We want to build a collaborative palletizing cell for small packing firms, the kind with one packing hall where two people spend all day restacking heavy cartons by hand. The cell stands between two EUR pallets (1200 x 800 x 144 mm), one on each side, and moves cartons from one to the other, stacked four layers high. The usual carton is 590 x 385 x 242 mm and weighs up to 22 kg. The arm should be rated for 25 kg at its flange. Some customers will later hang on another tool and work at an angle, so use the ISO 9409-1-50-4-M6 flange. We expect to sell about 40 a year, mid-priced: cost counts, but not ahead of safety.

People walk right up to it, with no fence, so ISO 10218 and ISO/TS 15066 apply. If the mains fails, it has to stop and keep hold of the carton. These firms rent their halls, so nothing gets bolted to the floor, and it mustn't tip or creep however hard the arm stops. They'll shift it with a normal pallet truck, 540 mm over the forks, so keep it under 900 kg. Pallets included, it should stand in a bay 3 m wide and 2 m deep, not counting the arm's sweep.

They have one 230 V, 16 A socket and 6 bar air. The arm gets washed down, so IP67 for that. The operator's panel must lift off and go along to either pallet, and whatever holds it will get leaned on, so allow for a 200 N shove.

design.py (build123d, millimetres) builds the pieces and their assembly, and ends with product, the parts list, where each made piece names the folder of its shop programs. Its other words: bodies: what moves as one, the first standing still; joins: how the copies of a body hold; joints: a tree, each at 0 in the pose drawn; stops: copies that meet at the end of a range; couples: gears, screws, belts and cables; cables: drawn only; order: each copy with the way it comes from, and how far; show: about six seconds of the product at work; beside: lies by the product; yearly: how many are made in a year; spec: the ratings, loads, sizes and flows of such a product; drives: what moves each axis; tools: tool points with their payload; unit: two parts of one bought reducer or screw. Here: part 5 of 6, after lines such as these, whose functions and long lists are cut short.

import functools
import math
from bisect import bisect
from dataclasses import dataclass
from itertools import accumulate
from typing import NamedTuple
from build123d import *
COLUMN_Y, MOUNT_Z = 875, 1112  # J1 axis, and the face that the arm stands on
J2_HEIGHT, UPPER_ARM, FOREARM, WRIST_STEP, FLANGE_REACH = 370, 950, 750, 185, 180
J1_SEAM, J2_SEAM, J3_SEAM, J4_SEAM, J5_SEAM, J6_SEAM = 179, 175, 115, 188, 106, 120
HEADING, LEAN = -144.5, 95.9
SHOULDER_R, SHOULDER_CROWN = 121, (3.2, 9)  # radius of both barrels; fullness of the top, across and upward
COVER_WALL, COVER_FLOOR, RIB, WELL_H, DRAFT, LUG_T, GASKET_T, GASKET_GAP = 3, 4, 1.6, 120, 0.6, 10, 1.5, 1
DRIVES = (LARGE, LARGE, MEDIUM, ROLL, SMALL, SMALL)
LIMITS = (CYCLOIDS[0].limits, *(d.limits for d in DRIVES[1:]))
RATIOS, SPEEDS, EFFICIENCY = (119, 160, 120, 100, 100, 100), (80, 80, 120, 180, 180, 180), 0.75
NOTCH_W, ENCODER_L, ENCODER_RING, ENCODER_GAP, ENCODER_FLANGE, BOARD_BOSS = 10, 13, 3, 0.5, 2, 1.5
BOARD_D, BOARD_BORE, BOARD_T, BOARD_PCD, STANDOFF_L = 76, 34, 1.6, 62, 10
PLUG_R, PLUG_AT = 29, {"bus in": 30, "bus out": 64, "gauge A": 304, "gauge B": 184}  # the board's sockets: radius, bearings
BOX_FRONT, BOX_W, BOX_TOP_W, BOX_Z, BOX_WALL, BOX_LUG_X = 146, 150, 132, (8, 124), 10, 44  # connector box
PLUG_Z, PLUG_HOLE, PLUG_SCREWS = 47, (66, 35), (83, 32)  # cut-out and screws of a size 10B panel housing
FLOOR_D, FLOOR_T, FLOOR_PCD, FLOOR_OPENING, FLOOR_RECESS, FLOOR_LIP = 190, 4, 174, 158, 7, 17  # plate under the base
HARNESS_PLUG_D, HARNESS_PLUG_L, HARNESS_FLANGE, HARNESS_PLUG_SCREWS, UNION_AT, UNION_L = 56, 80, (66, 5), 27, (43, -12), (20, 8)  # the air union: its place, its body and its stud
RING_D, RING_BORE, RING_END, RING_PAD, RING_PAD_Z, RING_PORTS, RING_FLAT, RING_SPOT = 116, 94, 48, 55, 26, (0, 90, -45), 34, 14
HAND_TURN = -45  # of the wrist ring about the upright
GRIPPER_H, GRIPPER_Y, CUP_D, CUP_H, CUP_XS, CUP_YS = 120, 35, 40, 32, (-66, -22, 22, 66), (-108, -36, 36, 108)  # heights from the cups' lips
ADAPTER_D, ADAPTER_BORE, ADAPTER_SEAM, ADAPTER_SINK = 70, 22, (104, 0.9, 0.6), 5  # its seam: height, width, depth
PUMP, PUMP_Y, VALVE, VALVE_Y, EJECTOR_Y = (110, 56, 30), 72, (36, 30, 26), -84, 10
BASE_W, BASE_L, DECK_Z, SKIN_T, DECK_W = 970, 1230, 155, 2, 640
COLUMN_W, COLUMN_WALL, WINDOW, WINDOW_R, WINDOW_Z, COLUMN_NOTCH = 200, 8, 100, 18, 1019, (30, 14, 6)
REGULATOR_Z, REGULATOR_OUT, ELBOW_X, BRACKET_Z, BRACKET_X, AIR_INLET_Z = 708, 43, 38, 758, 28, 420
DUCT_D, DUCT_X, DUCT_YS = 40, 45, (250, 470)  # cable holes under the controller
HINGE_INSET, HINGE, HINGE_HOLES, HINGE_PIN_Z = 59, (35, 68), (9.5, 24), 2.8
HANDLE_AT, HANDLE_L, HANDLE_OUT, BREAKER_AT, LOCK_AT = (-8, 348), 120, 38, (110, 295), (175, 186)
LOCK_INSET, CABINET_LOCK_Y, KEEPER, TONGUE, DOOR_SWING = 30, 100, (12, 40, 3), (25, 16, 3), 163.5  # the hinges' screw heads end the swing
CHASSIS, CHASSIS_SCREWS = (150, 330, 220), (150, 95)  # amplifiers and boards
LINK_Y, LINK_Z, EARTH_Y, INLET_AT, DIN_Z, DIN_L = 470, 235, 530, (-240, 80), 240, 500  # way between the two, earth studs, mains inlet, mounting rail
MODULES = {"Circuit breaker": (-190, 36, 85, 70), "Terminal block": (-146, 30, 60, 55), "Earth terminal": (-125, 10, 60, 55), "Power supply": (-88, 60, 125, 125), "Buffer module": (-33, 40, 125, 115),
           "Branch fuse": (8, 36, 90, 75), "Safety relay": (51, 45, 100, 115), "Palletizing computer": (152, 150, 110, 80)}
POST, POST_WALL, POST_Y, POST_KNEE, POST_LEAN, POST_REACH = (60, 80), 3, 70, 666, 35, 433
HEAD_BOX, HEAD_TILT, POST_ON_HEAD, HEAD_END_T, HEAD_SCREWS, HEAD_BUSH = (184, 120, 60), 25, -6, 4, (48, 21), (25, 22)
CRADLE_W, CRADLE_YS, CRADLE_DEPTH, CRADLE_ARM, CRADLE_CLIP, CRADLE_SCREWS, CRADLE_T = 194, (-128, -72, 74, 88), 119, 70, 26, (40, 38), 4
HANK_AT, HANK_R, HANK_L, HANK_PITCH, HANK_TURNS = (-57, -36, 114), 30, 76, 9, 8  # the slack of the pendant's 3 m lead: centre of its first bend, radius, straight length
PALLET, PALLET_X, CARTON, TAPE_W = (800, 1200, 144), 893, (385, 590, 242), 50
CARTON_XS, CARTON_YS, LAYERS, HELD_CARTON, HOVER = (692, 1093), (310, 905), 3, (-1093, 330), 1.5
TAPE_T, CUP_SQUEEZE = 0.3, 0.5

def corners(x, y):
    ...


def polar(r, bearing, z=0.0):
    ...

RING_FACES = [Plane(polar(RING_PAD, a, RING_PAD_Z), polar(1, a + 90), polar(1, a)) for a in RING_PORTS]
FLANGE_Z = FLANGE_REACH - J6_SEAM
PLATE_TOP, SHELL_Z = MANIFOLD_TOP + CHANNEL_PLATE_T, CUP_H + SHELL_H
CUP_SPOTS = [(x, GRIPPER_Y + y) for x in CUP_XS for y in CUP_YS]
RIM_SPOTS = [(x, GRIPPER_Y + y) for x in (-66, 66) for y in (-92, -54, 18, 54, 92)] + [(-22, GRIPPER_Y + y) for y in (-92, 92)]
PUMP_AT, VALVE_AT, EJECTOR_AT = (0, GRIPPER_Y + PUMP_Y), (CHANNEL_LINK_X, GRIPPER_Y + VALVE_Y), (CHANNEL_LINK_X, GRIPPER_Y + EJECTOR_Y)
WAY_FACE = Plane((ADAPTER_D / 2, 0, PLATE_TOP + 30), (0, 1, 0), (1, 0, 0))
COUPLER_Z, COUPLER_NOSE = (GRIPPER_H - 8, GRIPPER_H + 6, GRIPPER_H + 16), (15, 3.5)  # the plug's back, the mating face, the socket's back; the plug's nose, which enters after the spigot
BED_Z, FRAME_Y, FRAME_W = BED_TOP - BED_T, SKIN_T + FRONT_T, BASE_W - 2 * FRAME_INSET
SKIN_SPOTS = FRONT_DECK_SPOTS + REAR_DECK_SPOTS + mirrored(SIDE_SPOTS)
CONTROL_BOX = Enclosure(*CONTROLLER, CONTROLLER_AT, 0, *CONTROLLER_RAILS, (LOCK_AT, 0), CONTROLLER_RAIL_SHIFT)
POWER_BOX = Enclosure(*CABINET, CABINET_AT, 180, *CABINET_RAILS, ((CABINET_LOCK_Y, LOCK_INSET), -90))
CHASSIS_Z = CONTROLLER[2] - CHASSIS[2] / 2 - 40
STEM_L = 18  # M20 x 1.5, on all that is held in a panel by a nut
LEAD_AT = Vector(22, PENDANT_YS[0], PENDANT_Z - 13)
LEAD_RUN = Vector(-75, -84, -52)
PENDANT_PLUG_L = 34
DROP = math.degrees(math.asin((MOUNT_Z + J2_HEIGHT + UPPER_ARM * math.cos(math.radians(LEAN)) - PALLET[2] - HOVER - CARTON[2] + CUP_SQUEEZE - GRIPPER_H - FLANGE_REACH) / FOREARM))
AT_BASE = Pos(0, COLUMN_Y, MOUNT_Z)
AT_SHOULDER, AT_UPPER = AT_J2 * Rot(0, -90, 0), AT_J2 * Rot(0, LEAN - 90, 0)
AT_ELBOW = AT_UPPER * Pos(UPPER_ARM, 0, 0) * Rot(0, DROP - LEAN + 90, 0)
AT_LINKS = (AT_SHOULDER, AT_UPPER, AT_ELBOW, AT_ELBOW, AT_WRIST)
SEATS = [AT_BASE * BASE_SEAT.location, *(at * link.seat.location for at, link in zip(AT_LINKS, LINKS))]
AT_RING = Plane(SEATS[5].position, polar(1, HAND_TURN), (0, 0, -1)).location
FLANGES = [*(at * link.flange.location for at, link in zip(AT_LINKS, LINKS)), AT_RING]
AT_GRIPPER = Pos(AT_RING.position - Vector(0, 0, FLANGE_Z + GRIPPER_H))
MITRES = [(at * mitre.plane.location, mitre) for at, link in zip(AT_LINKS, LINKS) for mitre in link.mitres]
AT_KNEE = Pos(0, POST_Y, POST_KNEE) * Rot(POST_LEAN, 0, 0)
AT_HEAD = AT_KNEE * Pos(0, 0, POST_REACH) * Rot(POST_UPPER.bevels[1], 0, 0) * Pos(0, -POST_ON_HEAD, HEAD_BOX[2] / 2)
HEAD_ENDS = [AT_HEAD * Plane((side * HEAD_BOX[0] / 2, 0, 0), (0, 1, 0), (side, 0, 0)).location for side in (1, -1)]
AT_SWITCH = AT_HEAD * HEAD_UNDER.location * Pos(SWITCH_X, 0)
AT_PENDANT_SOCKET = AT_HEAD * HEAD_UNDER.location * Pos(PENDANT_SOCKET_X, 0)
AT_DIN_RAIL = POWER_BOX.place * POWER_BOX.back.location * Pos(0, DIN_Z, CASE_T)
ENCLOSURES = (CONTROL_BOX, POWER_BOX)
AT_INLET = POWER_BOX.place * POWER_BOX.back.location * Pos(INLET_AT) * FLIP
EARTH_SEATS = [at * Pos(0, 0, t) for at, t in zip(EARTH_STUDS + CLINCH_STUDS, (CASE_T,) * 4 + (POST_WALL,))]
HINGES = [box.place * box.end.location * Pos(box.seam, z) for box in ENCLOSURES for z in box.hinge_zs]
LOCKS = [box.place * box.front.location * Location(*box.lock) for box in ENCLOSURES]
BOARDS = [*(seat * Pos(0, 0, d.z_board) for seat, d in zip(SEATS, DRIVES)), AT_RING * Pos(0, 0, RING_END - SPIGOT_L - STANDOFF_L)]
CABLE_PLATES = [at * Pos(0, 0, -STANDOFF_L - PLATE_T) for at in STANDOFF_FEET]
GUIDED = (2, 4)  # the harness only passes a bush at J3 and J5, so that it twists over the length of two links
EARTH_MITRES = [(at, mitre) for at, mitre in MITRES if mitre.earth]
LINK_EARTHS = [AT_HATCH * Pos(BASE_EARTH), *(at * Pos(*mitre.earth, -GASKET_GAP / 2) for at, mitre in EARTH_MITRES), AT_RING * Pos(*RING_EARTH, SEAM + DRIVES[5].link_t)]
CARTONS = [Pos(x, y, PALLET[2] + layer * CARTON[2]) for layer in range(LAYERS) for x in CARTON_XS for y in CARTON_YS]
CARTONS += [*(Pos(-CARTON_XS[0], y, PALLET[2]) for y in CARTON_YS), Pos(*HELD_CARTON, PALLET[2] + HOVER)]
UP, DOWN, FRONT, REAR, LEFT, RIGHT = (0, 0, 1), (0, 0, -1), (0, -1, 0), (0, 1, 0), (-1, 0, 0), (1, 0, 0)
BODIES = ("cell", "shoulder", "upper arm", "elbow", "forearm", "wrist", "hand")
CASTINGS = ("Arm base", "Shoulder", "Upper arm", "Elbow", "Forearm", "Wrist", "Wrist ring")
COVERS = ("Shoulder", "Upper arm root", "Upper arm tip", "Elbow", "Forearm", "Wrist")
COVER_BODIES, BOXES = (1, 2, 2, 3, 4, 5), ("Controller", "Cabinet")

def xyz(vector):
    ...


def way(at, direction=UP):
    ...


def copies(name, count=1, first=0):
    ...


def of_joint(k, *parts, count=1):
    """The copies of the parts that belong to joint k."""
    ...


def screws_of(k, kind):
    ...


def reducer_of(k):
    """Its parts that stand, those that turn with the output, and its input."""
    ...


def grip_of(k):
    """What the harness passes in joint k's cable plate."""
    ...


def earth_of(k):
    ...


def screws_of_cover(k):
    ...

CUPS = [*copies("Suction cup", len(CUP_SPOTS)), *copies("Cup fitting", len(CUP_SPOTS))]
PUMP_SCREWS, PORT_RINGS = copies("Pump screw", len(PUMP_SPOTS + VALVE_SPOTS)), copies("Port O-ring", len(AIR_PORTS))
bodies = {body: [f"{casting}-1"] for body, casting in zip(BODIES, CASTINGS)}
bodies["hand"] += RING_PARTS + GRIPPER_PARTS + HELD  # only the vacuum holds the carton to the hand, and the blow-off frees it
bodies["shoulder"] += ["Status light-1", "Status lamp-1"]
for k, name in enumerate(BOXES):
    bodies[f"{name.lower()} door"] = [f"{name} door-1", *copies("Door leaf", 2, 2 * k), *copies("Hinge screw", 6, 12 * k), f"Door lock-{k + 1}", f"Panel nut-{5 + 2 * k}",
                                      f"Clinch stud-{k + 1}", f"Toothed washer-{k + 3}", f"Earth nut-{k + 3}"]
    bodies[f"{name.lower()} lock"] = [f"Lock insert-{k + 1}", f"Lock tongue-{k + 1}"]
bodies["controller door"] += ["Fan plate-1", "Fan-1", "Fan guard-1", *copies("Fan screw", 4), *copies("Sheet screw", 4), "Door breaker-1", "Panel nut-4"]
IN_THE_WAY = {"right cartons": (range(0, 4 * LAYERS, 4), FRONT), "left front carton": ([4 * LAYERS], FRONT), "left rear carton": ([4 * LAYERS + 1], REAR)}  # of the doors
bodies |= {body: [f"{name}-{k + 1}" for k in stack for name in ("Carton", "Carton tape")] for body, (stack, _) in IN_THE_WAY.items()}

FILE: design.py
joins = [
    # MIG fillets
    *(["Bed plate-1", copy, "weld"] for copy in ("Front plate-1", *copies("Inner rail", 2), *copies("Outer rail", 2), *copies("Leg", 4))),
    *(["Column-1", copy, "weld"] for copy in ("Foot plate-1", "Top plate-1", *copies("Gusset", 4))),
    *(["Foot plate-1", copy, "weld"] for copy in copies("Gusset", 4)),
    ["Post foot-1", "Lower post-1", "weld"], ["Lower post-1", "Upper post-1", "weld"], ["Upper post-1", "Post head-1", "weld"],
    *(["Post head-1", copy, "weld"] for copy in copies("Head end", 2)),
    # TIG corner seams
    *([f"{box} case-1", f"{box} {wall} wall-1", "weld"] for box in BOXES for wall in ("hinge", "end")),
    ["Keeper-1", "Controller end wall-1", "weld"], ["Keeper-2", "Cabinet case-1", "weld"],
    # The studs clinch themselves into the sheet
    *([stud, sheet, "press"] for stud, sheet in zip(copies("Clinch stud", 3), ("Controller door-1", "Cabinet door-1", "Post head-1"))),
    *([f"{name}-1", "DIN rail-1", "snap"] for name in MODULES),
    *(["Top plate-1", copy, "press"] for copy in ("Base dowel-1", "Diamond pin-1")),
    ["Pendant holder-1", "Cradle-1", "rests"], ["Status light-1", "Shoulder cover-1", "glue"], ["Status lamp-1", "Status light-1", "glue"],
    ["Pendant lead-1", "Pendant holder-1", "press"],  # a plug with a locking ring
    ["Tool dowel-1", "Tool flange-1", "press"], ["Flange socket-1", "Tool flange-1", "glue"], ["Adapter plug-1", "Adapter-1", "glue"], ["Silencer-1", "Gripper shell-1", "snap"],
    ["Check valve-1", "Vacuum pump-1", "press"], *([copy, "Manifold-1", "press"] for copy in copies("Manifold dowel", 2)),
    *([f"{name} gasket-1", f"{name} cover-1", "glue"] for name in COVERS), ["Hatch gasket-1", "Hatch-1", "glue"],
    *([f"Carton tape-{k + 1}", f"Carton-{k + 1}", "glue"] for k in range(len(CARTONS))),
    *([f"Carton-{k + 1}", "Pallet-1" if k < 4 else f"Carton-{k - 3}", "rests"] for k in range(1, 4 * LAYERS)),
]
for k, body in enumerate(COVER_BODIES):
    bodies[BODIES[body]] += [f"{COVERS[k]} cover-1", f"{COVERS[k]} gasket-1", *screws_of_cover(k)]
for k in range(6):
    outer, inner, dowels = of_joint(k, "bearing outer ring", count=2), of_joint(k, "bearing inner ring", count=2), of_joint(k, "dowel", count=3)
    housing, bell, stator, plug, head, bush, seal, housing_seal = of_joint(k, "motor housing", "end bell", "stator", "motor plug", "encoder head", "sleeve bush", "lip seal", "housing seal")
    shaft, rotor, coder_ring, sleeve_seal, sensor, sleeve, gauges = of_joint(k, "rotor shaft", "rotor", "encoder ring", "sleeve seal", "torque sensor", "cable sleeve", "gauge ring")
    standing, turning, cam = reducer_of(k)
    bodies[BODIES[k]] += [housing, bell, stator, plug, head, bush, seal, housing_seal, *outer, dowels[0], *standing, *of_joint(k, "brake body", "O-ring", "wave spring"), grip_of(k),
                          *screws_of(k, "seat"), *screws_of(k, "tie"), *screws_of(k, "brake"), *[f"Joint board-{k}"] * (k > 0), f"Cable plate-{k + 1}",
                          *copies("Standoff", 3, 3 * k), *copies("Board screw", 3, 3 * k), *earth_of(k), f"Stator pin-{k + 1}"]
    bodies[f"J{k + 1} rotor"] = [shaft, rotor, coder_ring, sleeve_seal, *inner, cam, *of_joint(k, "circlip", "brake disc"), *of_joint(k, "key", count=2)]
    bodies[BODIES[k + 1]] += [sensor, sleeve, gauges, *turning, *dowels[1:], *screws_of(k, "hub"), *screws_of(k, "link")]
    # The drives' screws have thread locker: class 12.9 in steel, and drawn to the preload of 8.8 in the castings. The arm's machined joints are laid in liquid sealant
    joins += [[stator, housing, "glue"], [f"Stator pin-{k + 1}", housing, "press"], [rotor, shaft, "glue"], [coder_ring, shaft, "glue"], [gauges, sensor, "glue"], [sleeve, sensor, "press"], [plug, stator, "crimp"],
              [outer[0], housing, "glue"], [inner[0], shaft, "press"], [inner[1], shaft, "press"], [bush, head, "press"],
              [seal, f"{CASTINGS[k]}-1", "press"], [housing_seal, housing, "press"], [sleeve_seal, shaft, "press"], [*of_joint(k, "circlip"), shaft, "snap"],
              [dowels[0], f"{CASTINGS[k]}-1", "press"], [dowels[1], turning[0], "press"], [dowels[2], sensor, "press"]]

# ---------------------------------------------------------------- Axes
DRAWN = (HEADING + 270, -LEAN, DROP - LEAN, 0, DROP - 90, HEADING - HAND_TURN + 90)
RANGES = (180, 180, 270, 190, 180, 225)
RATED = [round(min(limits[0], d.rating[1] * ratio * EFFICIENCY)) for d, limits, ratio in zip(DRIVES, LIMITS, RATIOS)]  # N m at the joint; the reducer limits the peak
joints = [{"name": f"J{k + 1}", "type": "hinge", "on": BODIES[k], "moves": BODIES[k + 1], "at": xyz(seat.position), "axis": [round(v, 7) for v in way(seat)],
           "range": [round(side * RANGES[k] - DRAWN[k], 1) for side in (-1, 1)]} for k, seat in enumerate(SEATS)]
joints += [{"name": f"{j['name']} rotor", "type": "hinge", "on": j["on"], "moves": f"{j['name']} rotor", "at": j["at"], "axis": j["axis"]} for j in joints]
joints += [{"name": body, "type": "slide", "on": "cell", "moves": body, "at": xyz(CARTONS[stack[0]].position), "axis": list(off), "range": [0, PALLET[1]], "loose": True}
           for body, (stack, off) in IN_THE_WAY.items()]
stops = []
for k, name in enumerate(BOXES):
    door, lock = f"{name.lower()} door", f"{name.lower()} lock"
    joints += [{"name": door, "type": "hinge", "on": "cell", "moves": door, "at": xyz((HINGES[2 * k] * Pos(0, 0, HINGE_PIN_Z)).position), "axis": list(DOWN),
                "range": [0, DOOR_SWING], "after": {lock: 90}, "holds_by": "hand"},
               {"name": lock, "type": "hinge", "on": door, "moves": lock, "at": xyz(LOCKS[k].position), "axis": xyz(way(LOCKS[k])), "range": [0, 90],
                "holds_by": [f"Door lock-{k + 1}", f"Lock insert-{k + 1}"]}]
    stops += [{"joint": door, "at": DOOR_SWING, "between": [f"Hinge screw-{12 * k + 1}", f"Hinge screw-{12 * k + 7}"]}]


def reaching(x, y, z, turns=0, roll=0):
    """The axes' values that put the cups at x, y, z with the carton square to the cell; J1 goes round by the rear."""
    out, rise = math.sqrt(x ** 2 + (y - COLUMN_Y) ** 2 - WRIST_STEP ** 2), z + GRIPPER_H + FLANGE_REACH - MOUNT_Z - J2_HEIGHT
    swing = (math.degrees(math.atan2(y - COLUMN_Y, x) + math.atan2(WRIST_STEP, out)) - HEADING - 20) % 360 - 340
    bend = math.acos((out ** 2 + rise ** 2 - UPPER_ARM ** 2 - FOREARM ** 2) / (2 * UPPER_ARM * FOREARM))
    lean = math.degrees(math.atan2(out, rise) - math.atan2(FOREARM * math.sin(bend), UPPER_ARM + FOREARM * math.cos(bend)))
    drop = lean + math.degrees(bend) - 90
    return {f"J{k + 1}": round(value, 2) for k, value in enumerate((swing, LEAN - lean, drop - lean - DROP + LEAN, roll, drop - DROP, swing + 180 * turns))}


PICK = tuple(AT_GRIPPER.position)
PLACE = (CARTON_XS[1] - PICK[0] + HELD_CARTON[0], CARTON_YS[0] - PICK[1] + HELD_CARTON[1], PALLET[2] + (LAYERS + 1) * CARTON[2] - CUP_SQUEEZE + HOVER)
show = [{"move": reaching(*PICK[:2], PICK[2] + 350), "seconds": 1}, {"move": reaching(-1000, 700, 1500, 0, 25), "seconds": 1}, {"move": reaching(*PLACE[:2], PLACE[2] + 250, 1), "seconds": 3},
        {"move": reaching(*PLACE, 1), "seconds": 1}]


# ---------------------------------------------------------------- Order of assembly
def put(names, direction=None, travel=None):
    step = {"put": [names] if isinstance(names, str) else names}
    return step | {"from": [round(v, 7) for v in direction], "travel": travel} if direction else step


def group(name, steps, direction=None, travel=None):
    return [{"group": name, "steps": steps}, put(f"@{name}", direction, travel)]


def joint_steps(k):
    """The drive is built as a cartridge and goes in at the link's mouth; the next link is screwed on from inside.
    The reducer gets its dowel before it goes onto the motor, on a tubular anvil that enters by its open back, so that no bearing takes the force.
    The forearm gets its sensor on the bench; its hub screws turn with it, and a socket on a long extension reaches them from its open end, at any angle of J4."""
    d, name, out, back, side = DRIVES[k], f"J{k + 1}", way(SEATS[k]), -way(SEATS[k]), way(SEATS[k], RIGHT)
    long, dowels, keys, (standing, turning, cam) = round(25 - d.z_plate), of_joint(k, "dowel", count=3), of_joint(k, "key", count=2), reducer_of(k)
    bearings = list(zip(of_joint(k, "bearing outer ring", count=2), of_joint(k, "bearing inner ring", count=2)))
    rotor = [put(of_joint(k, "rotor shaft")), put(of_joint(k, "rotor"), back, long), put(list(bearings[0]), out, 50), put(list(bearings[1]), back, 50), put(keys[1], side, 12),
             put(of_joint(k, "sleeve seal"), out, 10)]
    drive = [put(of_joint(k, "motor housing")), put(f"Stator pin-{k + 1}", -side, 15), put(of_joint(k, "stator"), back, long), *group(f"{name} rotor", rotor, back, long),
             put(of_joint(k, "wave spring"), back, 50), put(of_joint(k, "end bell"), back, 70), put(of_joint(k, "housing seal"), out, 40), put(keys[0], side, 12),
             put(cam, out, 35), put(of_joint(k, "circlip"), out, 15), *group(f"{name} reducer", [put(turning + standing), put(dowels[1], out, 20)], out, 45), put(screws_of(k, "tie"), back, 100),
             put(of_joint(k, "O-ring"), back, long), put(of_joint(k, "brake body", "brake disc"), back, 50), put(of_joint(k, "encoder ring"), back, 20),
             *group(f"{name} encoder", [put(of_joint(k, "encoder head")), put(of_joint(k, "sleeve bush"), out, 20)], back, 25), put(screws_of(k, "brake"), back, 55),
             put(of_joint(k, "motor plug"), back, 10), *[put(f"Joint board-{k}", back, 30)] * (k > 0),
             put(copies("Standoff", 3, 3 * k), back, 15), *group(f"{name} cable plate", [put(f"Cable plate-{k + 1}"), put(grip_of(k), out, 10)], back, 20),
             put(copies("Board screw", 3, 3 * k), back, 12)]
    sensor = [put(of_joint(k, "torque sensor")), put(of_joint(k, "cable sleeve"), back, 30), put(of_joint(k, "gauge ring"), out, 12), put(dowels[2], out, 20)]
    seated = [put(dowels[0], out, 90), *group(f"{name} drive", drive, out, long), put(screws_of(k, "seat"), out, 100)]
    hub, seal, link = put(screws_of(k, "hub"), out, 45), put(of_joint(k, "lip seal"), out, 30), put(f"{CASTINGS[k + 1]}-1", out, 100)
    if d.from_behind:
        return [*seated, seal, *group(f"{name} sensor", [*sensor, link, put(screws_of(k, "link"), back, 30)], out, long), hub | {"travel": FOREARM - J4_SEAM + 100}]
    return [*seated, *group(f"{name} sensor", sensor, out, long), hub, seal, link, put(screws_of(k, "link"), out, 260 if k == 1 else 40)]


def earth_steps():
    return [put(copy, way(at), 15) for k, at in enumerate(LINK_EARTHS) for copy in earth_of(k)]


def cover_steps(k):
    out, name = way(MITRES[k][0]), COVERS[k]
    lit = [put("Status light-1", out, 80), put("Status lamp-1", -out, 160)] * (k == 0)
    return [*group(f"{name.lower()} cover", [put(f"{name} cover-1"), *lit, put(f"{name} gasket-1", -out, 10)], out, 80), put(screws_of_cover(k), out, 110)]


def enclosure_steps(name, box, fittings, door):
    k, out, end = ENCLOSURES.index(box), way(box.place, RIGHT), way(box.place, FRONT)
    case = [put(f"{name} case-1"), put(f"{name} hinge wall-1", end, 20), put(f"{name} end wall-1", -end, 20), put(f"Cable bush-{3 + k}", -out, 12),
            put(f"Earth stud-{k + 1}", -out, 25), put(f"Toothed washer-{k + 1}", out, 25), put(f"Earth nut-{k + 1}", out, 25), put(f"Keeper-{k + 1}", out, 20), *fittings]
    door = [put(f"{name} door-1"), put(f"Clinch stud-{k + 1}", out, 20), put(f"Toothed washer-{k + 3}", -out, 20), put(f"Earth nut-{k + 3}", -out, 20), *door,
            put([f"Door lock-{k + 1}", f"Lock insert-{k + 1}"], out, 30), put(f"Panel nut-{5 + 2 * k}", -out, 30), put(f"Lock tongue-{k + 1}", -out, 15)]
    return [put(copies(f"{name} rail", 2), UP, 60), put(copies(f"{name} spacer", 4), UP, 45), *group(f"{name} body", case, UP, 450), put(copies(f"{name} bolt", 4), UP, 70),
            {"group": f"{name} door", "steps": door}, {"put": [f"@{name} door"], "path": [xyz(way(LOCKS[k], LEFT) * 10), xyz(out * 40)]},
            *(put([f"Case leaf-{2 * k + i}", f"Door leaf-{2 * k + i}"], end, 12) for i in (1, 2)), put(copies("Hinge screw", 12, 12 * k), end, 15)]


def hand_steps():
    flange = [put("Tool flange-1"), put("Flange socket-1", UP, 12), put(copies("Standoff", 3, 18), UP, 15), put("Joint board-6", UP, 10), put(copies("Board screw", 3, 18), UP, 12), put("Tool dowel-1", DOWN, 20)]
    return [*(put(f"{name}-1", way(AT_RING, face.z_dir), 25) for name, face in zip(("Guide button", "Tool socket", "Sensor plug"), RING_FACES)),
            *(put(copies("Ring screw", 4, 4 * k), way(AT_RING, RING_FACES[k].z_dir), 25) for k in range(2)), *group("tool flange", flange, DOWN, 30), put(copies("Flange screw", 8), DOWN, 20)]


def gripper_steps():
    """It is built and wired on the bench; its plug mates as it goes onto the flange."""
    body = [put("Manifold-1"), put(copies("Manifold dowel", 2), UP, 15), put("Channel plate-1", UP, 15), put(copies("Plate screw", len(RIM_SPOTS)), UP, 20),
            *group("adapter", [put("Adapter-1"), put("Adapter plug-1", UP, 20), put("Coupler O-ring-1", UP, 10)], UP, 15), put(copies("Manifold screw", 2), DOWN, 40), put(PORT_RINGS, UP, 10),
            *group("pump", [put("Vacuum pump-1"), put("Check valve-1", DOWN, 15)], UP, 20), put(["Blow-off valve-1", "Standby ejector-1"], UP, 20), put(PUMP_SCREWS, UP, 45),
            put("Gripper shell-1", UP, 110), put("Silencer-1", FRONT, 25), *group("gripper lid", [put("Gripper lid-1"), put(copies("Lid insert", 4), DOWN, 15)], UP, 90), put(copies("Gripper lid screw", 4), DOWN, 35)]
    return [*group("gripper", body, DOWN, 30), put(copies("Adapter screw", 4), DOWN, 110), *(put(CUPS[k::len(CUP_SPOTS)], DOWN, 20) for k in range(len(CUP_SPOTS)))]


def arm_steps():
    floor = [put("Floor plate-1"), put("Harness plug-1", DOWN, 20), put(copies("Floor screw", 4, 6), DOWN, 90), put("Air union-1", DOWN, 90)]
    return [put("Arm base-1"), *(step for k in range(6) for step in joint_steps(k)), *earth_steps(), *hand_steps(), *group("floor", floor, DOWN, 25), put(copies("Floor screw", 6), DOWN, 20),
            put("User socket-1", FRONT, 30), put(copies("Base screw", 4, 4), FRONT, 60), put(["Test plug-1", "Blanking plug-1", "Vent plug-1"], FRONT, 20),
            *group("hatch", [put("Hatch-1"), put("Hatch gasket-1", LEFT, 10)], RIGHT, 60), put(copies("Base screw", 4), RIGHT, 60), *(step for k in range(6) for step in cover_steps(k)), *gripper_steps()]


def post_steps():
    face, top = way(AT_HEAD), way(AT_HEAD, REAR)
    steps = [put("Post foot-1"), put("Lower post-1", UP, 30), put("Upper post-1", way(AT_KNEE), 40), put("Post head-1", face, 30), put("Head end-1", RIGHT, 15), put("Head end-2", LEFT, 15),
             put("Clinch stud-3", -face, 20), *({"put": [copy], "path": [xyz(face * 16), [x, 0, 0]]} for copy, x in (("Head bush-1", 120), ("Toothed washer-5", -50), ("Earth nut-5", -50))),
             put("Cradle-1", face, 20), put(copies("Cradle screw", 4), face, 25),
             *({"put": [f"Cradle nut-{k + 1}"], "path": [xyz(face * -20), xyz(top * -y), [2 * x, 0, 0]]} for k, (x, y) in enumerate(corners(*CRADLE_SCREWS))),
             put(["Main switch-1", "Main switch handle-1"], -top, 30), put(copies("Switch screw", 4), -top, 35),
             put("Pendant socket-1", -top, 30), {"put": ["Panel nut-3"], "path": [xyz(top * 49), [-110, 0, 0]]}]
    for k, side in enumerate((RIGHT, LEFT)):
        beacon = [put(f"Head lid-{k + 1}"), put([f"Beacon base-{k + 1}", f"Beacon dome-{k + 1}"], side, 30), put(f"Panel nut-{k + 1}", -Vector(side), 25)]
        steps += [*group(f"beacon {k + 1}", beacon, side, 25), put(copies("Lid screw", 4, 4 * k), side, 15)]
    return steps


CONTROLLER_FITTINGS = [put(copies("Cable bush", 2), DOWN, 12), put("Handle-1", FRONT, 20), put(copies("Wall screw", 2), FRONT, 15), put(copies("Case screw", 2), REAR, 15), put("Controller chassis-1", RIGHT, 280),
                       put(copies("Case screw", 4, 2), LEFT, 20)]
FAN_STEPS = [put("Fan plate-1"), put("Fan-1", LEFT, 10), put("Fan guard-1", RIGHT, 10), put(copies("Fan screw", 4), RIGHT, 20)]
DOOR_FITTINGS = [*group("fan", FAN_STEPS, RIGHT, 35), put(copies("Sheet screw", 4), RIGHT, 15), put("Door breaker-1", RIGHT, 30), put("Panel nut-4", LEFT, 30)]
CABINET_FITTINGS = [put("Mains inlet-1", RIGHT, 30), put("Panel nut-6", LEFT, 210), put("DIN rail-1", LEFT, 210), put(copies("Sheet screw", 2, 4), LEFT, 210),
                    put([f"{name}-1" for name in MODULES], LEFT, 210)]
COLUMN_STEPS = [put("Foot plate-1"), put("Column-1", UP, 30), put(copies("Gusset", 2), RIGHT, 140), put(copies("Gusset", 2, 2), LEFT, 140), put("Top plate-1", UP, 30),
                put(["Base dowel-1", "Diamond pin-1"], UP, 30), put("Air inlet-1", REAR, 25)]
order = [
    put("Bed plate-1"), put([*copies("Inner rail", 2), *copies("Outer rail", 2), *copies("Leg", 4)], DOWN, 20), put("Front plate-1", FRONT, 20),
    put(copies("Ballast plate", 2), DOWN, 130), put(copies("Ballast plate", 2, 2), DOWN, 90), put(copies("Washer", 4), DOWN, 50), put(copies("Ballast bolt", 4), DOWN, 150),
    put("Toothed washer-6", DOWN, 20), put("Earth screw-1", DOWN, 20), put(copies("Foot nut", 4), DOWN, 30), *(put([f"Levelling foot-{k}", f"Foot sole-{k}"], DOWN, 60) for k in range(1, 5)),
    *group("column", COLUMN_STEPS, UP, 30), put(copies("Column screw", 8), UP, 50),
    put(["Filter regulator-1", "Regulator knob-1", *copies("Air elbow", 2)], FRONT, 30), put(copies("Bracket screw", 2), FRONT, 90),
    put("Front deck-1", UP, 30), put(copies("Deck bush", 2), UP, 12), put("Rear deck-1", REAR, 520), put(copies("Side cover", 2), UP, 160), put(copies("Deck screw", len(SKIN_SPOTS)), UP, 20),
    put("Nose-1", FRONT, 30), put(copies("Deck screw", 4, len(SKIN_SPOTS)), FRONT, 45),
    *enclosure_steps("Controller", CONTROL_BOX, CONTROLLER_FITTINGS, DOOR_FITTINGS),
    *enclosure_steps("Cabinet", POWER_BOX, CABINET_FITTINGS, []),
    *group("post", post_steps(), UP, 30), put(copies("Post bolt", 4), UP, 40),
    put([f"{name}-1" for name in ("Pendant holder", "Tablet", "Stop collar", "Stop button")], way(AT_HEAD, REAR), 330), put("Pendant lead-1", way(AT_HEAD, FRONT), 15),
    *group("arm", arm_steps(), UP, 80),
    *({"put": [copy], "path": [[0, 0, lift], xyz(polar(120, 45 + 90 * k))]} for k in range(4) for copy, lift in ((f"Washer-{k + 5}", 10), (f"Base bolt-{k + 1}", 52))),
    put(copies("Pallet", 2), FRONT, 1250),
    *(step for k in range(len(CARTONS)) for step in group(f"carton {k + 1}", [put(f"Carton-{k + 1}"), put(f"Carton tape-{k + 1}", UP, 250)], FRONT if k == len(CARTONS) - 1 else UP, 650 if k == len(CARTONS) - 1 else 250)),
]

# ---------------------------------------------------------------- Harness
# The middle line of the bundle in each link, from one joint's sleeve to the next joint's bush: x, y, z, bearing in the link's plane, and its climb out of that plane.
# It makes a loop behind J2's drive, which is J1's slack, and a wave in the forearm.
RUNS = (((-104, 0, 0, 0), (-77, 27, 0, 90), (-60, 60, 22, 35, 48), (-10, 67, 52, 5, 5), (39, 77, 27, 20, -62), (29, 86, -9, 185, -15), (0, 55, -1, -90, 3)),
        ((0, -190, 0, -90), (0, -250, 0, -90), (80, -330, 0, 0), (500, -322, 0, 0), (880, -332, 0, 0), (915, -332, 0, 0)),
        ((0, -100, 0, 90), (0, -50, 0, 90), (0, -28, 0, 90), (28, 0, 0, 0)),
        ((205, 0, 0, 0), (320, 0, 35, 0), (450, 0, -35, 0), (580, 0, 0, 0), (698, 54, 0, 14), (728, 60, 0, 0)),
        ((0, -112, 0, -90), (-19, -131, 3, 180), (-34, -133, 9, 190), (-53, -156, 8, -90)))
# The last point of each run that these follow; and the first that the gauge leads do.
LEAVES = {"motor": (3, 4, 1, 4, 2), "encoder": (4, 4, 1, 4, 3), "bus": (4, 4, 1, 4, 1), "gauge": (2, 4, 1, 4, 1), "earth": (1, 3, 0, 3, 0)}
GAUGES_JOIN = (2, 2, 1, 1, 1)
MOTOR_CABLES, ENCODER_CABLE, GAUGE_LEAD, LAMP_PAIR = (9, 9, 6.5, 4.5, 4.5, 4.5), 2.8, 2.4, 1.6
# J6's slack is a flat spiral in the wrist ring, which winds up and down like a clock's spring: each cable's level, first bearing and sweep.
SPIRAL_R, SPIRALS, GAUGE_LANE_R = (16, 31), {"earth": (10, -20, 1240), "bus": (13.5, -100, 1165), "tool": (17.5, 160, 1340)}, 34.8
BUNDLE_TURNS = (0, 0, 0, 0, 0, -110)  # of the ring of cables in each joint
TO_THE_HAND = {"air": 4, "tool": 4, "bus": 3.5, "earth": 3}
BUNDLE_R, ENCODER_AT = (8.4, 7.5, 6, 4.9, 3.8, 2.7), (150, 270, 270, 270, 270, 270)
HARNESS_TOP, HARNESS_PINS_R = FLOOR_RECESS - FLOOR_T + 8, 21
INSULATION = {"motor": "#e06a10 plastic", "bus": "#2f8f4a plastic", "lead": "#8a8a8a plastic", "air": "#3f8fe0 plastic", "power": "black rubber", "earth": "#9cc41e plastic",
              "plus": "#c81e1e plastic", "minus": "black plastic"}


def point(body, at, spot, direction):
    return [body, xyz((at * Pos(spot)).position), xyz(way(at, direction).normalized())]


def heading(bearing, climb=0):
    return polar(math.cos(math.radians(climb)), bearing, math.sin(math.radians(climb)))


def spine():
    """For each joint, the bundle's stations from its bush to the end of the next link's run: body, place, direction, and a side that doesn't twist."""
    legs, side, last = [], Vector(1, 0, 0), Vector(UP)
    for k, seat in enumerate(SEATS):
        stations = [(BODIES[k], CABLE_PLATES[k] * Pos(0, 0, 7.5), way(seat))]
        run = RUNS[k] if k < 5 else ()
        stations += [(BODIES[k + 1], AT_LINKS[k] * Pos(x, y, z), way(AT_LINKS[k], heading(*angles))) for x, y, z, *angles in run] or [("hand", seat, way(seat))]
        legs.append([])
        for body, at, direction in stations:
            if last.cross(direction).length > 1e-6:
                side = side.rotate(Axis((0, 0, 0), last.cross(direction)), last.get_angle(direction))
            legs[k].append((body, at.position, last := direction, side))
    return legs


SPINE = spine()


def slot(k, name):
    """Radius and bearing of a cable in joint k's bundle. They lie side by side in a ring, round J2's motor cable in J1; the gauge leads lie outside it."""
    onward = {f"{kind} {j}": d for j in range(5, k, -1) for kind, d in (("motor", MOTOR_CABLES[j]), ("encoder", ENCODER_CABLE)) if (kind, j) != ("motor", 1)}
    sizes = TO_THE_HAND | onward | {"lamp": 2 * LAMP_PAIR} if k == 0 else TO_THE_HAND | onward
    if name not in sizes:
        return {"motor 1": (0, 0), "gauge A": (BUNDLE_R[k] + 4.5, 0), "gauge B": (BUNDLE_R[k] + 4.5, 18)}[name]
    before = sum(list(sizes.values())[:list(sizes).index(name)])
    return BUNDLE_R[k], BUNDLE_TURNS[k] + 360 * (before + sizes[name] / 2) / sum(sizes.values())


def along(k, name, last=None):
    """One cable's points through joint k and the link after it."""
    r, turn = slot(k, name)
    return [[body, xyz(at + side.rotate(Axis((0, 0, 0), direction), turn) * r), xyz(direction)] for body, at, direction, side in SPINE[k][:None if last is None else last + 2]]


def from_plug(bearing, r=HARNESS_PINS_R, direction=UP):
    return [point("cell", AT_BASE, polar(r, bearing, HARNESS_TOP), direction)]


def from_base(name, k, last=None):
    """From the harness plug, through k joints."""
    r, turn = slot(0, name)
    return [*from_plug(turn, r), *(p for j in range(k) for p in along(j, name, last if j == k - 1 else None))]


def into(k, plug):
    """The end of a lead that comes to a socket of board k from behind."""
    return [point(BODIES[k], BOARDS[k], polar(PLUG_R, PLUG_AT[plug], -BOARD_T - rise), UP) for rise in (9, 0)]


def backward(points):
    return [[body, at, xyz(-Vector(direction))] for body, at, direction in points[::-1]]


def cable(d, kind, *legs):
    return {"d": d, "finish": INSULATION[kind], "through": [p for leg in legs for p in leg]}


def two_cores(d, across, *legs):
    """A red and a black core, side by side."""
    points = [p for leg in legs for p in leg]
    return [cable(d, core, [[body, xyz(Vector(at) + across * side * 0.55 * d), onward] for body, at, onward in points]) for core, side in (("plus", 1), ("minus", -1))]


def at_drive(k, *points):
    return loose(BODIES[k], SEATS[k], *points)


def to_motor(k):
    """J1's plug is angled, for the floor under it."""
    d, (radial, _, length, _) = DRIVES[k], DRIVES[k].plug
    if k == 0:
        return cable(MOTOR_CABLES[k], "motor", from_plug(30), at_drive(k, (d.socket_r - radial / 2, 0, d.z_socket - length + 7, (1, -0.3, 0.2))))
    return cable(MOTOR_CABLES[k], "motor", from_base(f"motor {k}", k, LEAVES["motor"][k - 1]), MOTOR_LOOP * (k == 1), at_drive(k, (d.socket_r, 0, d.z_socket - length, UP)))


def to_brake(k):
    """Beside the stator's leads, into the same plug."""
    d = DRIVES[k]
    return cable(2, "lead", at_drive(k, (d.socket_r - 1, NOTCH_W / 2, d.z_encoder + 12, (0.4, -0.2, -1)), (d.socket_r + 2.5, d.lead_d / 2 + 1.2, d.z_socket, DOWN)))


def to_encoder(k):
    """Round the board's edge, into the side of the head."""
    d, bearing = DRIVES[k], ENCODER_AT[k]
    rim, out = max(d.brake[0], BOARD_D) / 2 + 4, polar(1, bearing)
    start = from_base(f"encoder {k}", k, LEAVES["encoder"][k - 1]) if k else from_plug(bearing)
    return cable(ENCODER_CABLE, "lead", start, at_drive(k, (*polar(rim, bearing, d.z_board - 5), UP), (*polar(d.brake[0] / 2, bearing, d.z_encoder - 3), Vector(0, 0, 0.8) - out)))


def from_gauges(k, name):
    d, y = DRIVES[k], 2 if name == "gauge A" else -2
    if k == 5:
        stations = ((d.windows[0], 8, d.z_hub + 1.6, 0.3), (GAUGE_LANE_R, 8, 11, 0), (GAUGE_LANE_R - 1, 4, 21, -0.4))  # outside the spiral, along the ring's wall
        return loose("hand", AT_RING, *((*polar(r, PLUG_AT[name] + aside, z), polar(out, PLUG_AT[name], 1)) for r, aside, z, out in stations))
    return [*loose(BODIES[k + 1], FLANGES[k], (d.windows[0], y, d.z_hub + 1.6, UP), (d.windows[0] - 3, y, 14, (-0.4 * (k > 0), 0, 1))), *along(k, name, LEAVES["gauge"][k])[GAUGES_JOIN[k] + 1:]]


def from_board(k):
    """The bus leaves its socket and turns into the bush."""
    if k == 0:
        return from_base("bus", 0)
    if k in GUIDED:
        return [*backward(into(k, "bus out")), *BUS_LOOPS[k]]
    over_the_top = point(BODIES[k], SEATS[k], polar(PLUG_R / 2, PLUG_AT["bus out"], DRIVES[k].z_plate - 14), -polar(1, PLUG_AT["bus out"]))
    return [*backward(into(k, "bus out")), over_the_top]


def to_earth_screw(k):
    if k == 0:
        return loose("cell", LINK_EARTHS[0], (-17, 0, -18, UP), (-4, 0, 3, (1, 0, 0.3)))
    if k == 6:
        return loose("hand", LINK_EARTHS[6], (4, 0, 3, (-1, 0, -0.2)))
    u, v = EARTH_MITRES[k - 1][1].earth
    outward = Vector(u, 2 * v).normalized()
    return loose(BODIES[k], LINK_EARTHS[k], (*(outward * -20 + Vector(0, 0, -10)), outward * 0.4 + Vector(UP)), (*(outward * -4 + Vector(0, 0, 2.5)), outward))


def spiral(name):
    (z, first, sweep), (inner, outer) = SPIRALS[name], SPIRAL_R
    count, spread = round(sweep / 45), (outer - inner) / math.radians(sweep)
    stations = [(inner + (outer - inner) * k / count, first + sweep * k / count) for k in range(count + 1)]
    lead_in = round_ring((0.4 * inner, first - 90, 6 + z / 6, 1.1, 0.05 * z), (0.8 * inner, first - 40, 0.94 * z, 0.55, 0.01 * z))
    return lead_in + loose("hand", AT_RING, *((*polar(r, a, z), polar(r, a + 90) + polar(spread, a)) for r, a in stations))


def round_ring(*stations):
    """Into or out of the spiral: radius, bearing, level, and how steeply it goes outward and on along the axis."""
    return loose("hand", AT_RING, *((*polar(r, a, z), polar(1, a + 90, rise) + polar(out, a)) for r, a, z, out, rise in stations))


def on_socket(r, bearing):
    return loose("hand", AT_RING, (*polar(r, bearing, FLANGE_Z + GRIPPER_H - COUPLER_Z[2]), UP))


def from_ring(bearing):
    """From the stem of a unit on the wrist ring to the flange socket."""
    return [*loose("hand", AT_RING, *((*polar(r, bearing, RING_PAD_Z), -polar(1, bearing)) for r in (RING_PAD - 10, 21))), *on_socket(7.5, bearing)]


def from_adapter(y):
    """From the plug's back, out through the side hole."""
    z = WAY_FACE.origin.Z
    return in_gripper((0 if y > 0 else -4, 0 if y > 0 else y, COUPLER_Z[0], DOWN), (-4, y, z + 16, DOWN), (12, y, z, RIGHT), (ADAPTER_D / 2 + 1, y, z, RIGHT))


def loose(body, at, *points):
    return [point(body, at, p[:3], p[3]) for p in points]


def in_cell(*points):
    return loose("cell", Location(), *points)


def hank():
    """The pendant's lead goes round the cradle's open side, lies in oval turns beside the holder's grip, and comes out again for its socket."""
    stations = [(0, 270), (0, 0), (HANK_L, 0), (HANK_L, 90), (HANK_L, 180), (0, 180)]
    turns = [(*(Vector(HANK_AT) + Vector(0, y) + polar(HANK_R, a, -HANK_PITCH * k / len(stations))), polar(1, a + 90)) for k, (y, a) in enumerate(stations * HANK_TURNS)]
    return loose("cell", AT_HEAD, (-104, -165, 68, (-0.3, 1, 0.4)), (-106, -105, 102, (0.3, 1, 0.5)), *turns[:-1], (-104, -90, 42, FRONT), (-62, -138, 20, (1, 0, -0.6)))


def in_gripper(*points):
    return loose("hand", AT_GRIPPER, *points)

def down_the_post(x, y):
    """From the head's back, through post and duct, up into the controller."""
    return [point("cell", AT_HEAD, (x, y + POST_ON_HEAD, -HEAD_BOX[2] / 2 + 2), (0, -0.15, -1)), point("cell", AT_KNEE, (x, y + 8, POST_REACH - 60), DOWN), point("cell", AT_KNEE, (x, y, 60), DOWN),
            *in_cell((x, POST_Y + y, POST_KNEE - 60, DOWN), (x, POST_Y + y, BED_Z - 5, DOWN), (x + DUCT_X / 2, (POST_Y + DUCT_YS[0]) / 2, 60 + y, (0.25, 1, 0)),
                     (DUCT_X + x, DUCT_YS[0] - y, BED_Z - 5, UP), (DUCT_X + x, DUCT_YS[0] - y, DECK_Z + CONTROL_BOX.rail_h + 8, UP))]


CHASSIS_FOOT, CHASSIS_X = DECK_Z + CONTROL_BOX.rail_h + CHASSIS_Z - CHASSIS[2] / 2, 100


def to_chassis(y, x=0):
    return in_cell((CHASSIS_X + x, y, CHASSIS_FOOT, UP))


def across(y, z):
    """From the cabinet through both bushes into the controller."""
    return in_cell((-85, LINK_Y + y, LINK_Z + z, RIGHT), (10, LINK_Y + y, LINK_Z + z, RIGHT))


def from_stud(k, direction, body="cell"):
    return loose(body, Location(), (*((EARTH_SEATS[k] * Pos(0, 0, 7.2)).position + Vector(direction) * 2.5), direction))


def to_door(k, lane, top):
    """Along the floor to the hinges, and up beside them in a slack loop, which twists as the door opens."""
    box, y = ENCLOSURES[k], lane - ENCLOSURES[k].width / 2
    return [*loose("cell", box.place, (box.seam - 60, y + 50, 24, (0.3, -1, 0)), (box.seam - 26, y, 70, (-0.5, 0, 1))), *loose(f"{BOXES[k].lower()} door", box.place, (box.seam + 6, y, top, (0.25, 0, 1)))]


def to_breaker(lane, z):
    """Over the fan, to the back of the controller's breaker."""
    seam, (y, height) = CONTROL_BOX.seam, BREAKER_AT
    return [*to_door(0, lane, 290), *loose("controller door", CONTROL_BOX.place, (seam + 6, -100, 338 + z, REAR), (seam - 30, y - 32, height + z + 8, (0, 1, -0.3)), (seam, y, height + z, RIGHT))]


def from_switch(x):
    """From the main switch, down the post and over the controller's floor."""
    return [point("cell", AT_SWITCH, (x, 0, -STEM_L), DOWN), point("cell", AT_HEAD, (16 + x, -12, 4), (-1, 0.7, -0.4)), *down_the_post(x, -5),
            *in_cell((70 + 2 * x, 330, 245, REAR), (55 + 2 * x, LINK_Y - 45, 245, REAR)), *backward(across(2 * x, 0))]


def terminal(name, x, top=False, z=45):
    """Where a wire leaves one of the cabinet's units."""
    place, _, height, _ = MODULES[name]
    return [point("cell", AT_DIN_RAIL, (place + x, height / 2 * (1 if top else -1), z), REAR if top else FRONT)]


def over_the_top(a, b):
    """A wire from the top of one unit to the top of another."""
    start, end = terminal(*a, True), backward(terminal(*b, True))
    return [*start, point("cell", AT_DIN_RAIL, ((MODULES[a[0]][0] + a[1] + MODULES[b[0]][0] + b[1]) / 2, 100, 45), RIGHT), *end]


# Bus and earth end in every link, so they have slack of their own for J3 and J5: they run back along upper arm and forearm, turn, and come forward beside the bundle.
BUS_LOOPS = {2: loose("upper arm", AT_UPPER, (915, -312, 28, LEFT), (600, -300, 28, LEFT), (578, -322, 28, FRONT), (600, -344, 22, RIGHT), (900, -338, 16, RIGHT), (932, -332, 10, (1, 0.4, -0.4))),
             4: loose("forearm", AT_ELBOW, (718, 56, -26, (-1, -0.2, 0)), (640, 34, -26, (-1, -0.3, 0)), (585, 14, -34, (-1, -0.3, 0)), (574, -4, -34, (0.3, -1, 0)), (595, -14, -26, (1, 0.1, 0.4)),
                      (690, 38, -13, (1, 0.6, 0)), (728, 60, -11, (1, 0, 0.2)))}
BUS_ARRIVAL = loose("shoulder", AT_SHOULDER, (44, 74, -6, (-0.2, -0.5, -1)), (33, 54, -4, (-0.3, -0.6, 1)))
MOTOR_LOOP = loose("shoulder", AT_SHOULDER, (29, 85, 62, (1, 0.7, -0.2)), (62, 91, 30, (0.3, -0.4, -1)))
# Where each earth wire turns from its link's screw into the next joint's bush, and the shoulder's slack for J1
EARTH_TURNS = [loose("cell", AT_BASE, (50, 16, 30, (-1, -0.3, -0.2))), loose("shoulder", AT_SHOULDER, (-46, 44, 42, (0.8, 0, -1)), (-22, 60, 16, (0.8, 0.3, -0.6))),
               loose("upper arm", AT_UPPER, (830, -345, 38, LEFT), (660, -340, 38, LEFT), (642, -322, 38, REAR), (660, -306, 18, (1, 0, -0.6)), (900, -322, 14, RIGHT), (932, -324, 7, (1, 0.3, -0.5))),
               along(2, "earth")[3:],
               loose("forearm", AT_ELBOW, (690, 6, 38, LEFT), (610, -8, 36, LEFT), (592, 6, 32, REAR), (610, 24, 24, (1, 0.4, -0.3)), (700, 54, 14, (1, 0.3, 0)), (728, 62, 9, (1, 0.1, -0.3))),
               along(4, "earth")[4:]]
EARTH_LOOP = loose("shoulder", AT_SHOULDER, (-58, 58, -32, (0.6, 0.4, -1)), (-10, 64, -62, RIGHT), (22, 76, -44, (0, 0.5, 1)), (-12, 96, -18, (-1, 0.1, 0.5)), (-58, 88, 8, (-0.8, -0.5, 0.8)),
                   (-78, 58, 42, (0, -0.7, 1)))
EARTH_ARRIVALS = [EARTH_LOOP, [], [], [], [], [*spiral("earth"), *round_ring((33.5, 166, 12, 0.6, 0.3))]]
REGULATOR_Y = COLUMN_Y - COLUMN_W / 2 - REGULATOR_OUT
PUMP_FACE, EJECTOR_FACES, VALVE_FACE = PUMP_AT[1] - PUMP[1] / 2, (EJECTOR_AT[1] - 5, EJECTOR_AT[1] + VALVE[1] / 2), VALVE_AT[1] + VALVE[1] / 2
LEAD_END_WAY = LEAD_RUN.normalized() * 2 * LEAD_RUN.normalized().dot(Vector(FRONT)) - Vector(FRONT)
# Mains, 230 V 16 A: inlet -> circuit breaker (30 mA trip) -> main switch under the post's head -> terminal block -> power supply, and -> door breaker -> chassis.
# Earth: inlet -> the cabinet's stud -> the controller's stud; from these to both doors, the frame, the post's head and the chassis;
#   from the cabinet's stud to the earth terminal, which clamps the rail, and on to the power supply's earth screw;
#   in the arm cable to the base's earth screw, and from there, 2.5 mm2, to the screw of each link in turn, so that no bearing is in its way.
# Drive bus, 320 V in the chassis: six amplifiers (20, 25, 12, 6, 6, 6 A peak) -> arm cable -> harness plug -> a motor cable to each plug: 4 x 2.5 mm2 to J1 and J2, 4 x 1 to J3, 4 x 0.5 to the wrist.
# Encoders, 9 V from the amplifiers: each has a shielded line of its own to its amplifier, read 16000 times a second; the safety board compares its two channels.
# Brakes, 24 V 2.4 A from the safety board, through two switches in series that it reads back, with a varistor: a pair of cores in each motor cable. The user socket releases one by hand.
# 24 V 10 A from the power supply -> buffer module -> branch fuse: safety relay 1 A; computer 2 A; chassis logic with fan, beacons, pendant and lamp 3 A; brakes 3 A; tool 3 A; buses A and B 1 A each.
#   Bus cable, 0.1 A a channel: two supplies and two RS-485 pairs, from board to board. On board k, channels A and B each have a fuse, a 5 V converter,
#   a 24-bit input for their own gauge bridge of joint k and a controller with its quartz clock; the safety board compares them, and both with the motor's current, 470 times a second.
#   Gauge leads: two twisted pairs in a braid, which ends on a fifth pin of the board's socket and is open at the sensor; each input has 10 nF to ground against what the motor cables couple in.
#   Tool cable, 3 A: to the flange socket, for pump, valves and vacuum switch; its signal cores go on from there to guide button, tool socket and sensor plug, and end on the main board's inputs.
#   Lamp, two twisted pairs: 24 V and three switched returns, 0.1 A, from the main board.
# Data: the computer's network switch -> chassis; the pendant's cable -> chassis.
# Stop: both channels of the pendant's button -> pendant cable -> safety board and safety relay. The amplifiers slow the arm and hold it, the brakes close, and then the drive bus is cut.
#   Encoders, boards and the gripper keep their supplies. If the mains fail, the buffer module calls the same stop through the safety relay and keeps the 24 V up for it, while the amplifiers
#   live on the arm's own energy and slow the carton by 3 m/s2 at most. Then the brakes close, the check valve shuts the pump's port, and the ejector opens and keeps up the vacuum while the air lasts. Cups and air tank for this are still to be sized.
# Air, 6 bar: inlet behind the column -> filter regulator -> union in the floor plate -> 4 mm tube through the arm -> flange socket -> O-ring -> adapter plug -> ejector and blow-off valve.
# In the arm the cables are robot types for 360 degrees a metre and lie loose and greased, tied only at J1, J2, J4 and J6. Between its holds each has 500 mm or more for J1, 1250 for J2 with J3,
#   1030 for J4 with J5 and 625 for J6; bus and earth have 750 for J3 and 500 for J5. The air tube swivels in the flange socket.
cables = [
    *(run(k) for run in (to_motor, to_brake, to_encoder) for k in range(6)),
    *(cable(TO_THE_HAND["bus"], "bus", from_board(k), along(k, "bus", LEAVES["bus"][k]), BUS_ARRIVAL * (k == 0), into(k + 1, "bus in")) for k in range(5)),
    cable(TO_THE_HAND["bus"], "bus", from_board(5), along(5, "bus"), spiral("bus"), round_ring((31.5, 17, 20, -0.2, 1.2)), into(6, "bus in")[1:]),
    *(cable(GAUGE_LEAD, "lead", from_gauges(k, name), into(k + 1, name)[k == 5:]) for k in range(6) for name in ("gauge A", "gauge B")),
    cable(TO_THE_HAND["earth"], "earth", from_plug(60), to_earth_screw(0)),
    *(cable(TO_THE_HAND["earth"], "earth", backward(to_earth_screw(k)[k == 5:]), EARTH_TURNS[k], along(k, "earth", LEAVES["earth"][k] if k < 5 else None), EARTH_ARRIVALS[k], to_earth_screw(k + 1)) for k in range(6)),
    cable(TO_THE_HAND["tool"], "power", from_base("tool", 6), spiral("tool"), round_ring((27, 110, 22, -0.35, 0.2), (14, 175, 28, -0.5, 0.7)), on_socket(6, 225)),
    cable(TO_THE_HAND["air"], "air", loose("cell", AT_BASE, (*UNION_AT, FLOOR_RECESS - FLOOR_T + UNION_L[1], UP)), from_base("air", 6)[1:], on_socket(0, 0)),
    *two_cores(1.2, way(AT_RING, polar(1, RING_PORTS[0] + 90)), from_ring(RING_PORTS[0])),
    *(cable(3, "lead", from_ring(bearing)) for bearing in RING_PORTS[1:]),
    cable(TO_THE_HAND["tool"], "power", from_adapter(-2.1), in_gripper((54, 16, PLATE_TOP + 32, REAR), (50, EJECTOR_FACES[1], PLATE_TOP + 32, REAR), (48, PUMP_FACE, PLATE_TOP + 25, (0, 1, -0.4)))),
    cable(TO_THE_HAND["air"], "air", from_adapter(2.1), in_gripper((49, 18, PLATE_TOP + 24, (0, 1, -0.3)), (49, EJECTOR_FACES[0], PLATE_TOP + 20, REAR))),
    cable(TO_THE_HAND["air"], "air", in_gripper((55, EJECTOR_FACES[0], PLATE_TOP + 14, FRONT), (55, VALVE_FACE, PLATE_TOP + 14, FRONT))),
    *(lead for start, end in ((PUMP_FACE, EJECTOR_FACES[1]), (EJECTOR_FACES[0], VALVE_FACE))
      for lead in (*two_cores(1.6, Vector(UP), in_gripper((44, start, PLATE_TOP + 8, FRONT), (44, end, PLATE_TOP + 8, FRONT))),
                   cable(2, "lead", in_gripper((44, start, PLATE_TOP + 13, FRONT), (44, end, PLATE_TOP + 13, FRONT))))),
    *two_cores(LAMP_PAIR, way(AT_SHOULDER), from_base("lamp", 1, 3), loose("shoulder", AT_SHOULDER, (40, SHOULDER_R - COVER_WALL - 2, 0, (1, 1, 0)))),
    cable(5, "lead", loose("cell", AT_BASE, (0, 16 - BOX_FRONT, PLUG_Z, REAR), (0, -80, 34, REAR), (0, -39, 30, REAR)), from_plug(270, direction=DOWN)),
    cable(26, "power", loose("cell", AT_BASE, (0, 0, FLOOR_RECESS - FLOOR_T - HARNESS_PLUG_L, DOWN)), in_cell((0, COLUMN_Y, BED_Z, DOWN), (0, COLUMN_Y - 85, 48, FRONT), (DUCT_X + 2, DUCT_YS[1] + 85, 48, FRONT),
          (DUCT_X + 2, DUCT_YS[1], BED_Z, UP), (DUCT_X + 2, DUCT_YS[1], DECK_Z + CONTROL_BOX.rail_h + 5, UP)), to_chassis(DUCT_YS[1], -25)),
    cable(8, "power", loose("cell", AT_HEAD, (*(LEAD_AT + LEAD_RUN), LEAD_END_WAY)), hank(), [point("cell", AT_PENDANT_SOCKET, (0, 0, PENDANT_PLUG_L), DOWN)]),
    cable(6, "power", [point("cell", AT_PENDANT_SOCKET, (0, 0, -STEM_L), DOWN)], down_the_post(0, 5), to_chassis(DUCT_YS[0])),
    *(cable(4, "lead", [point("cell", end, (0, 0, POST_WALL - STEM_L), DOWN), point("cell", AT_HEAD, (side * 26, 5, 0), (-side, 0, 0))], down_the_post(side * 7.3, 2), to_chassis(DUCT_YS[0] + side * 15))
      for end, side in zip(HEAD_ENDS, (1, -1))),
    cable(7, "power", [point("cell", AT_INLET, (0, 0, -STEM_L), DOWN)], backward(terminal("Circuit breaker", -8))),
    cable(7, "power", from_switch(3.6), in_cell((-160, LINK_Y + 7, LINK_Z, LEFT), (-215, 560, 420, UP), (-160, 590, 500, RIGHT)), backward(terminal("Circuit breaker", -8, True))),
    cable(7, "power", from_switch(-3.6), in_cell((-122, LINK_Y + 25, 275, (0, 1, 1))), backward(terminal("Terminal block", 8))),
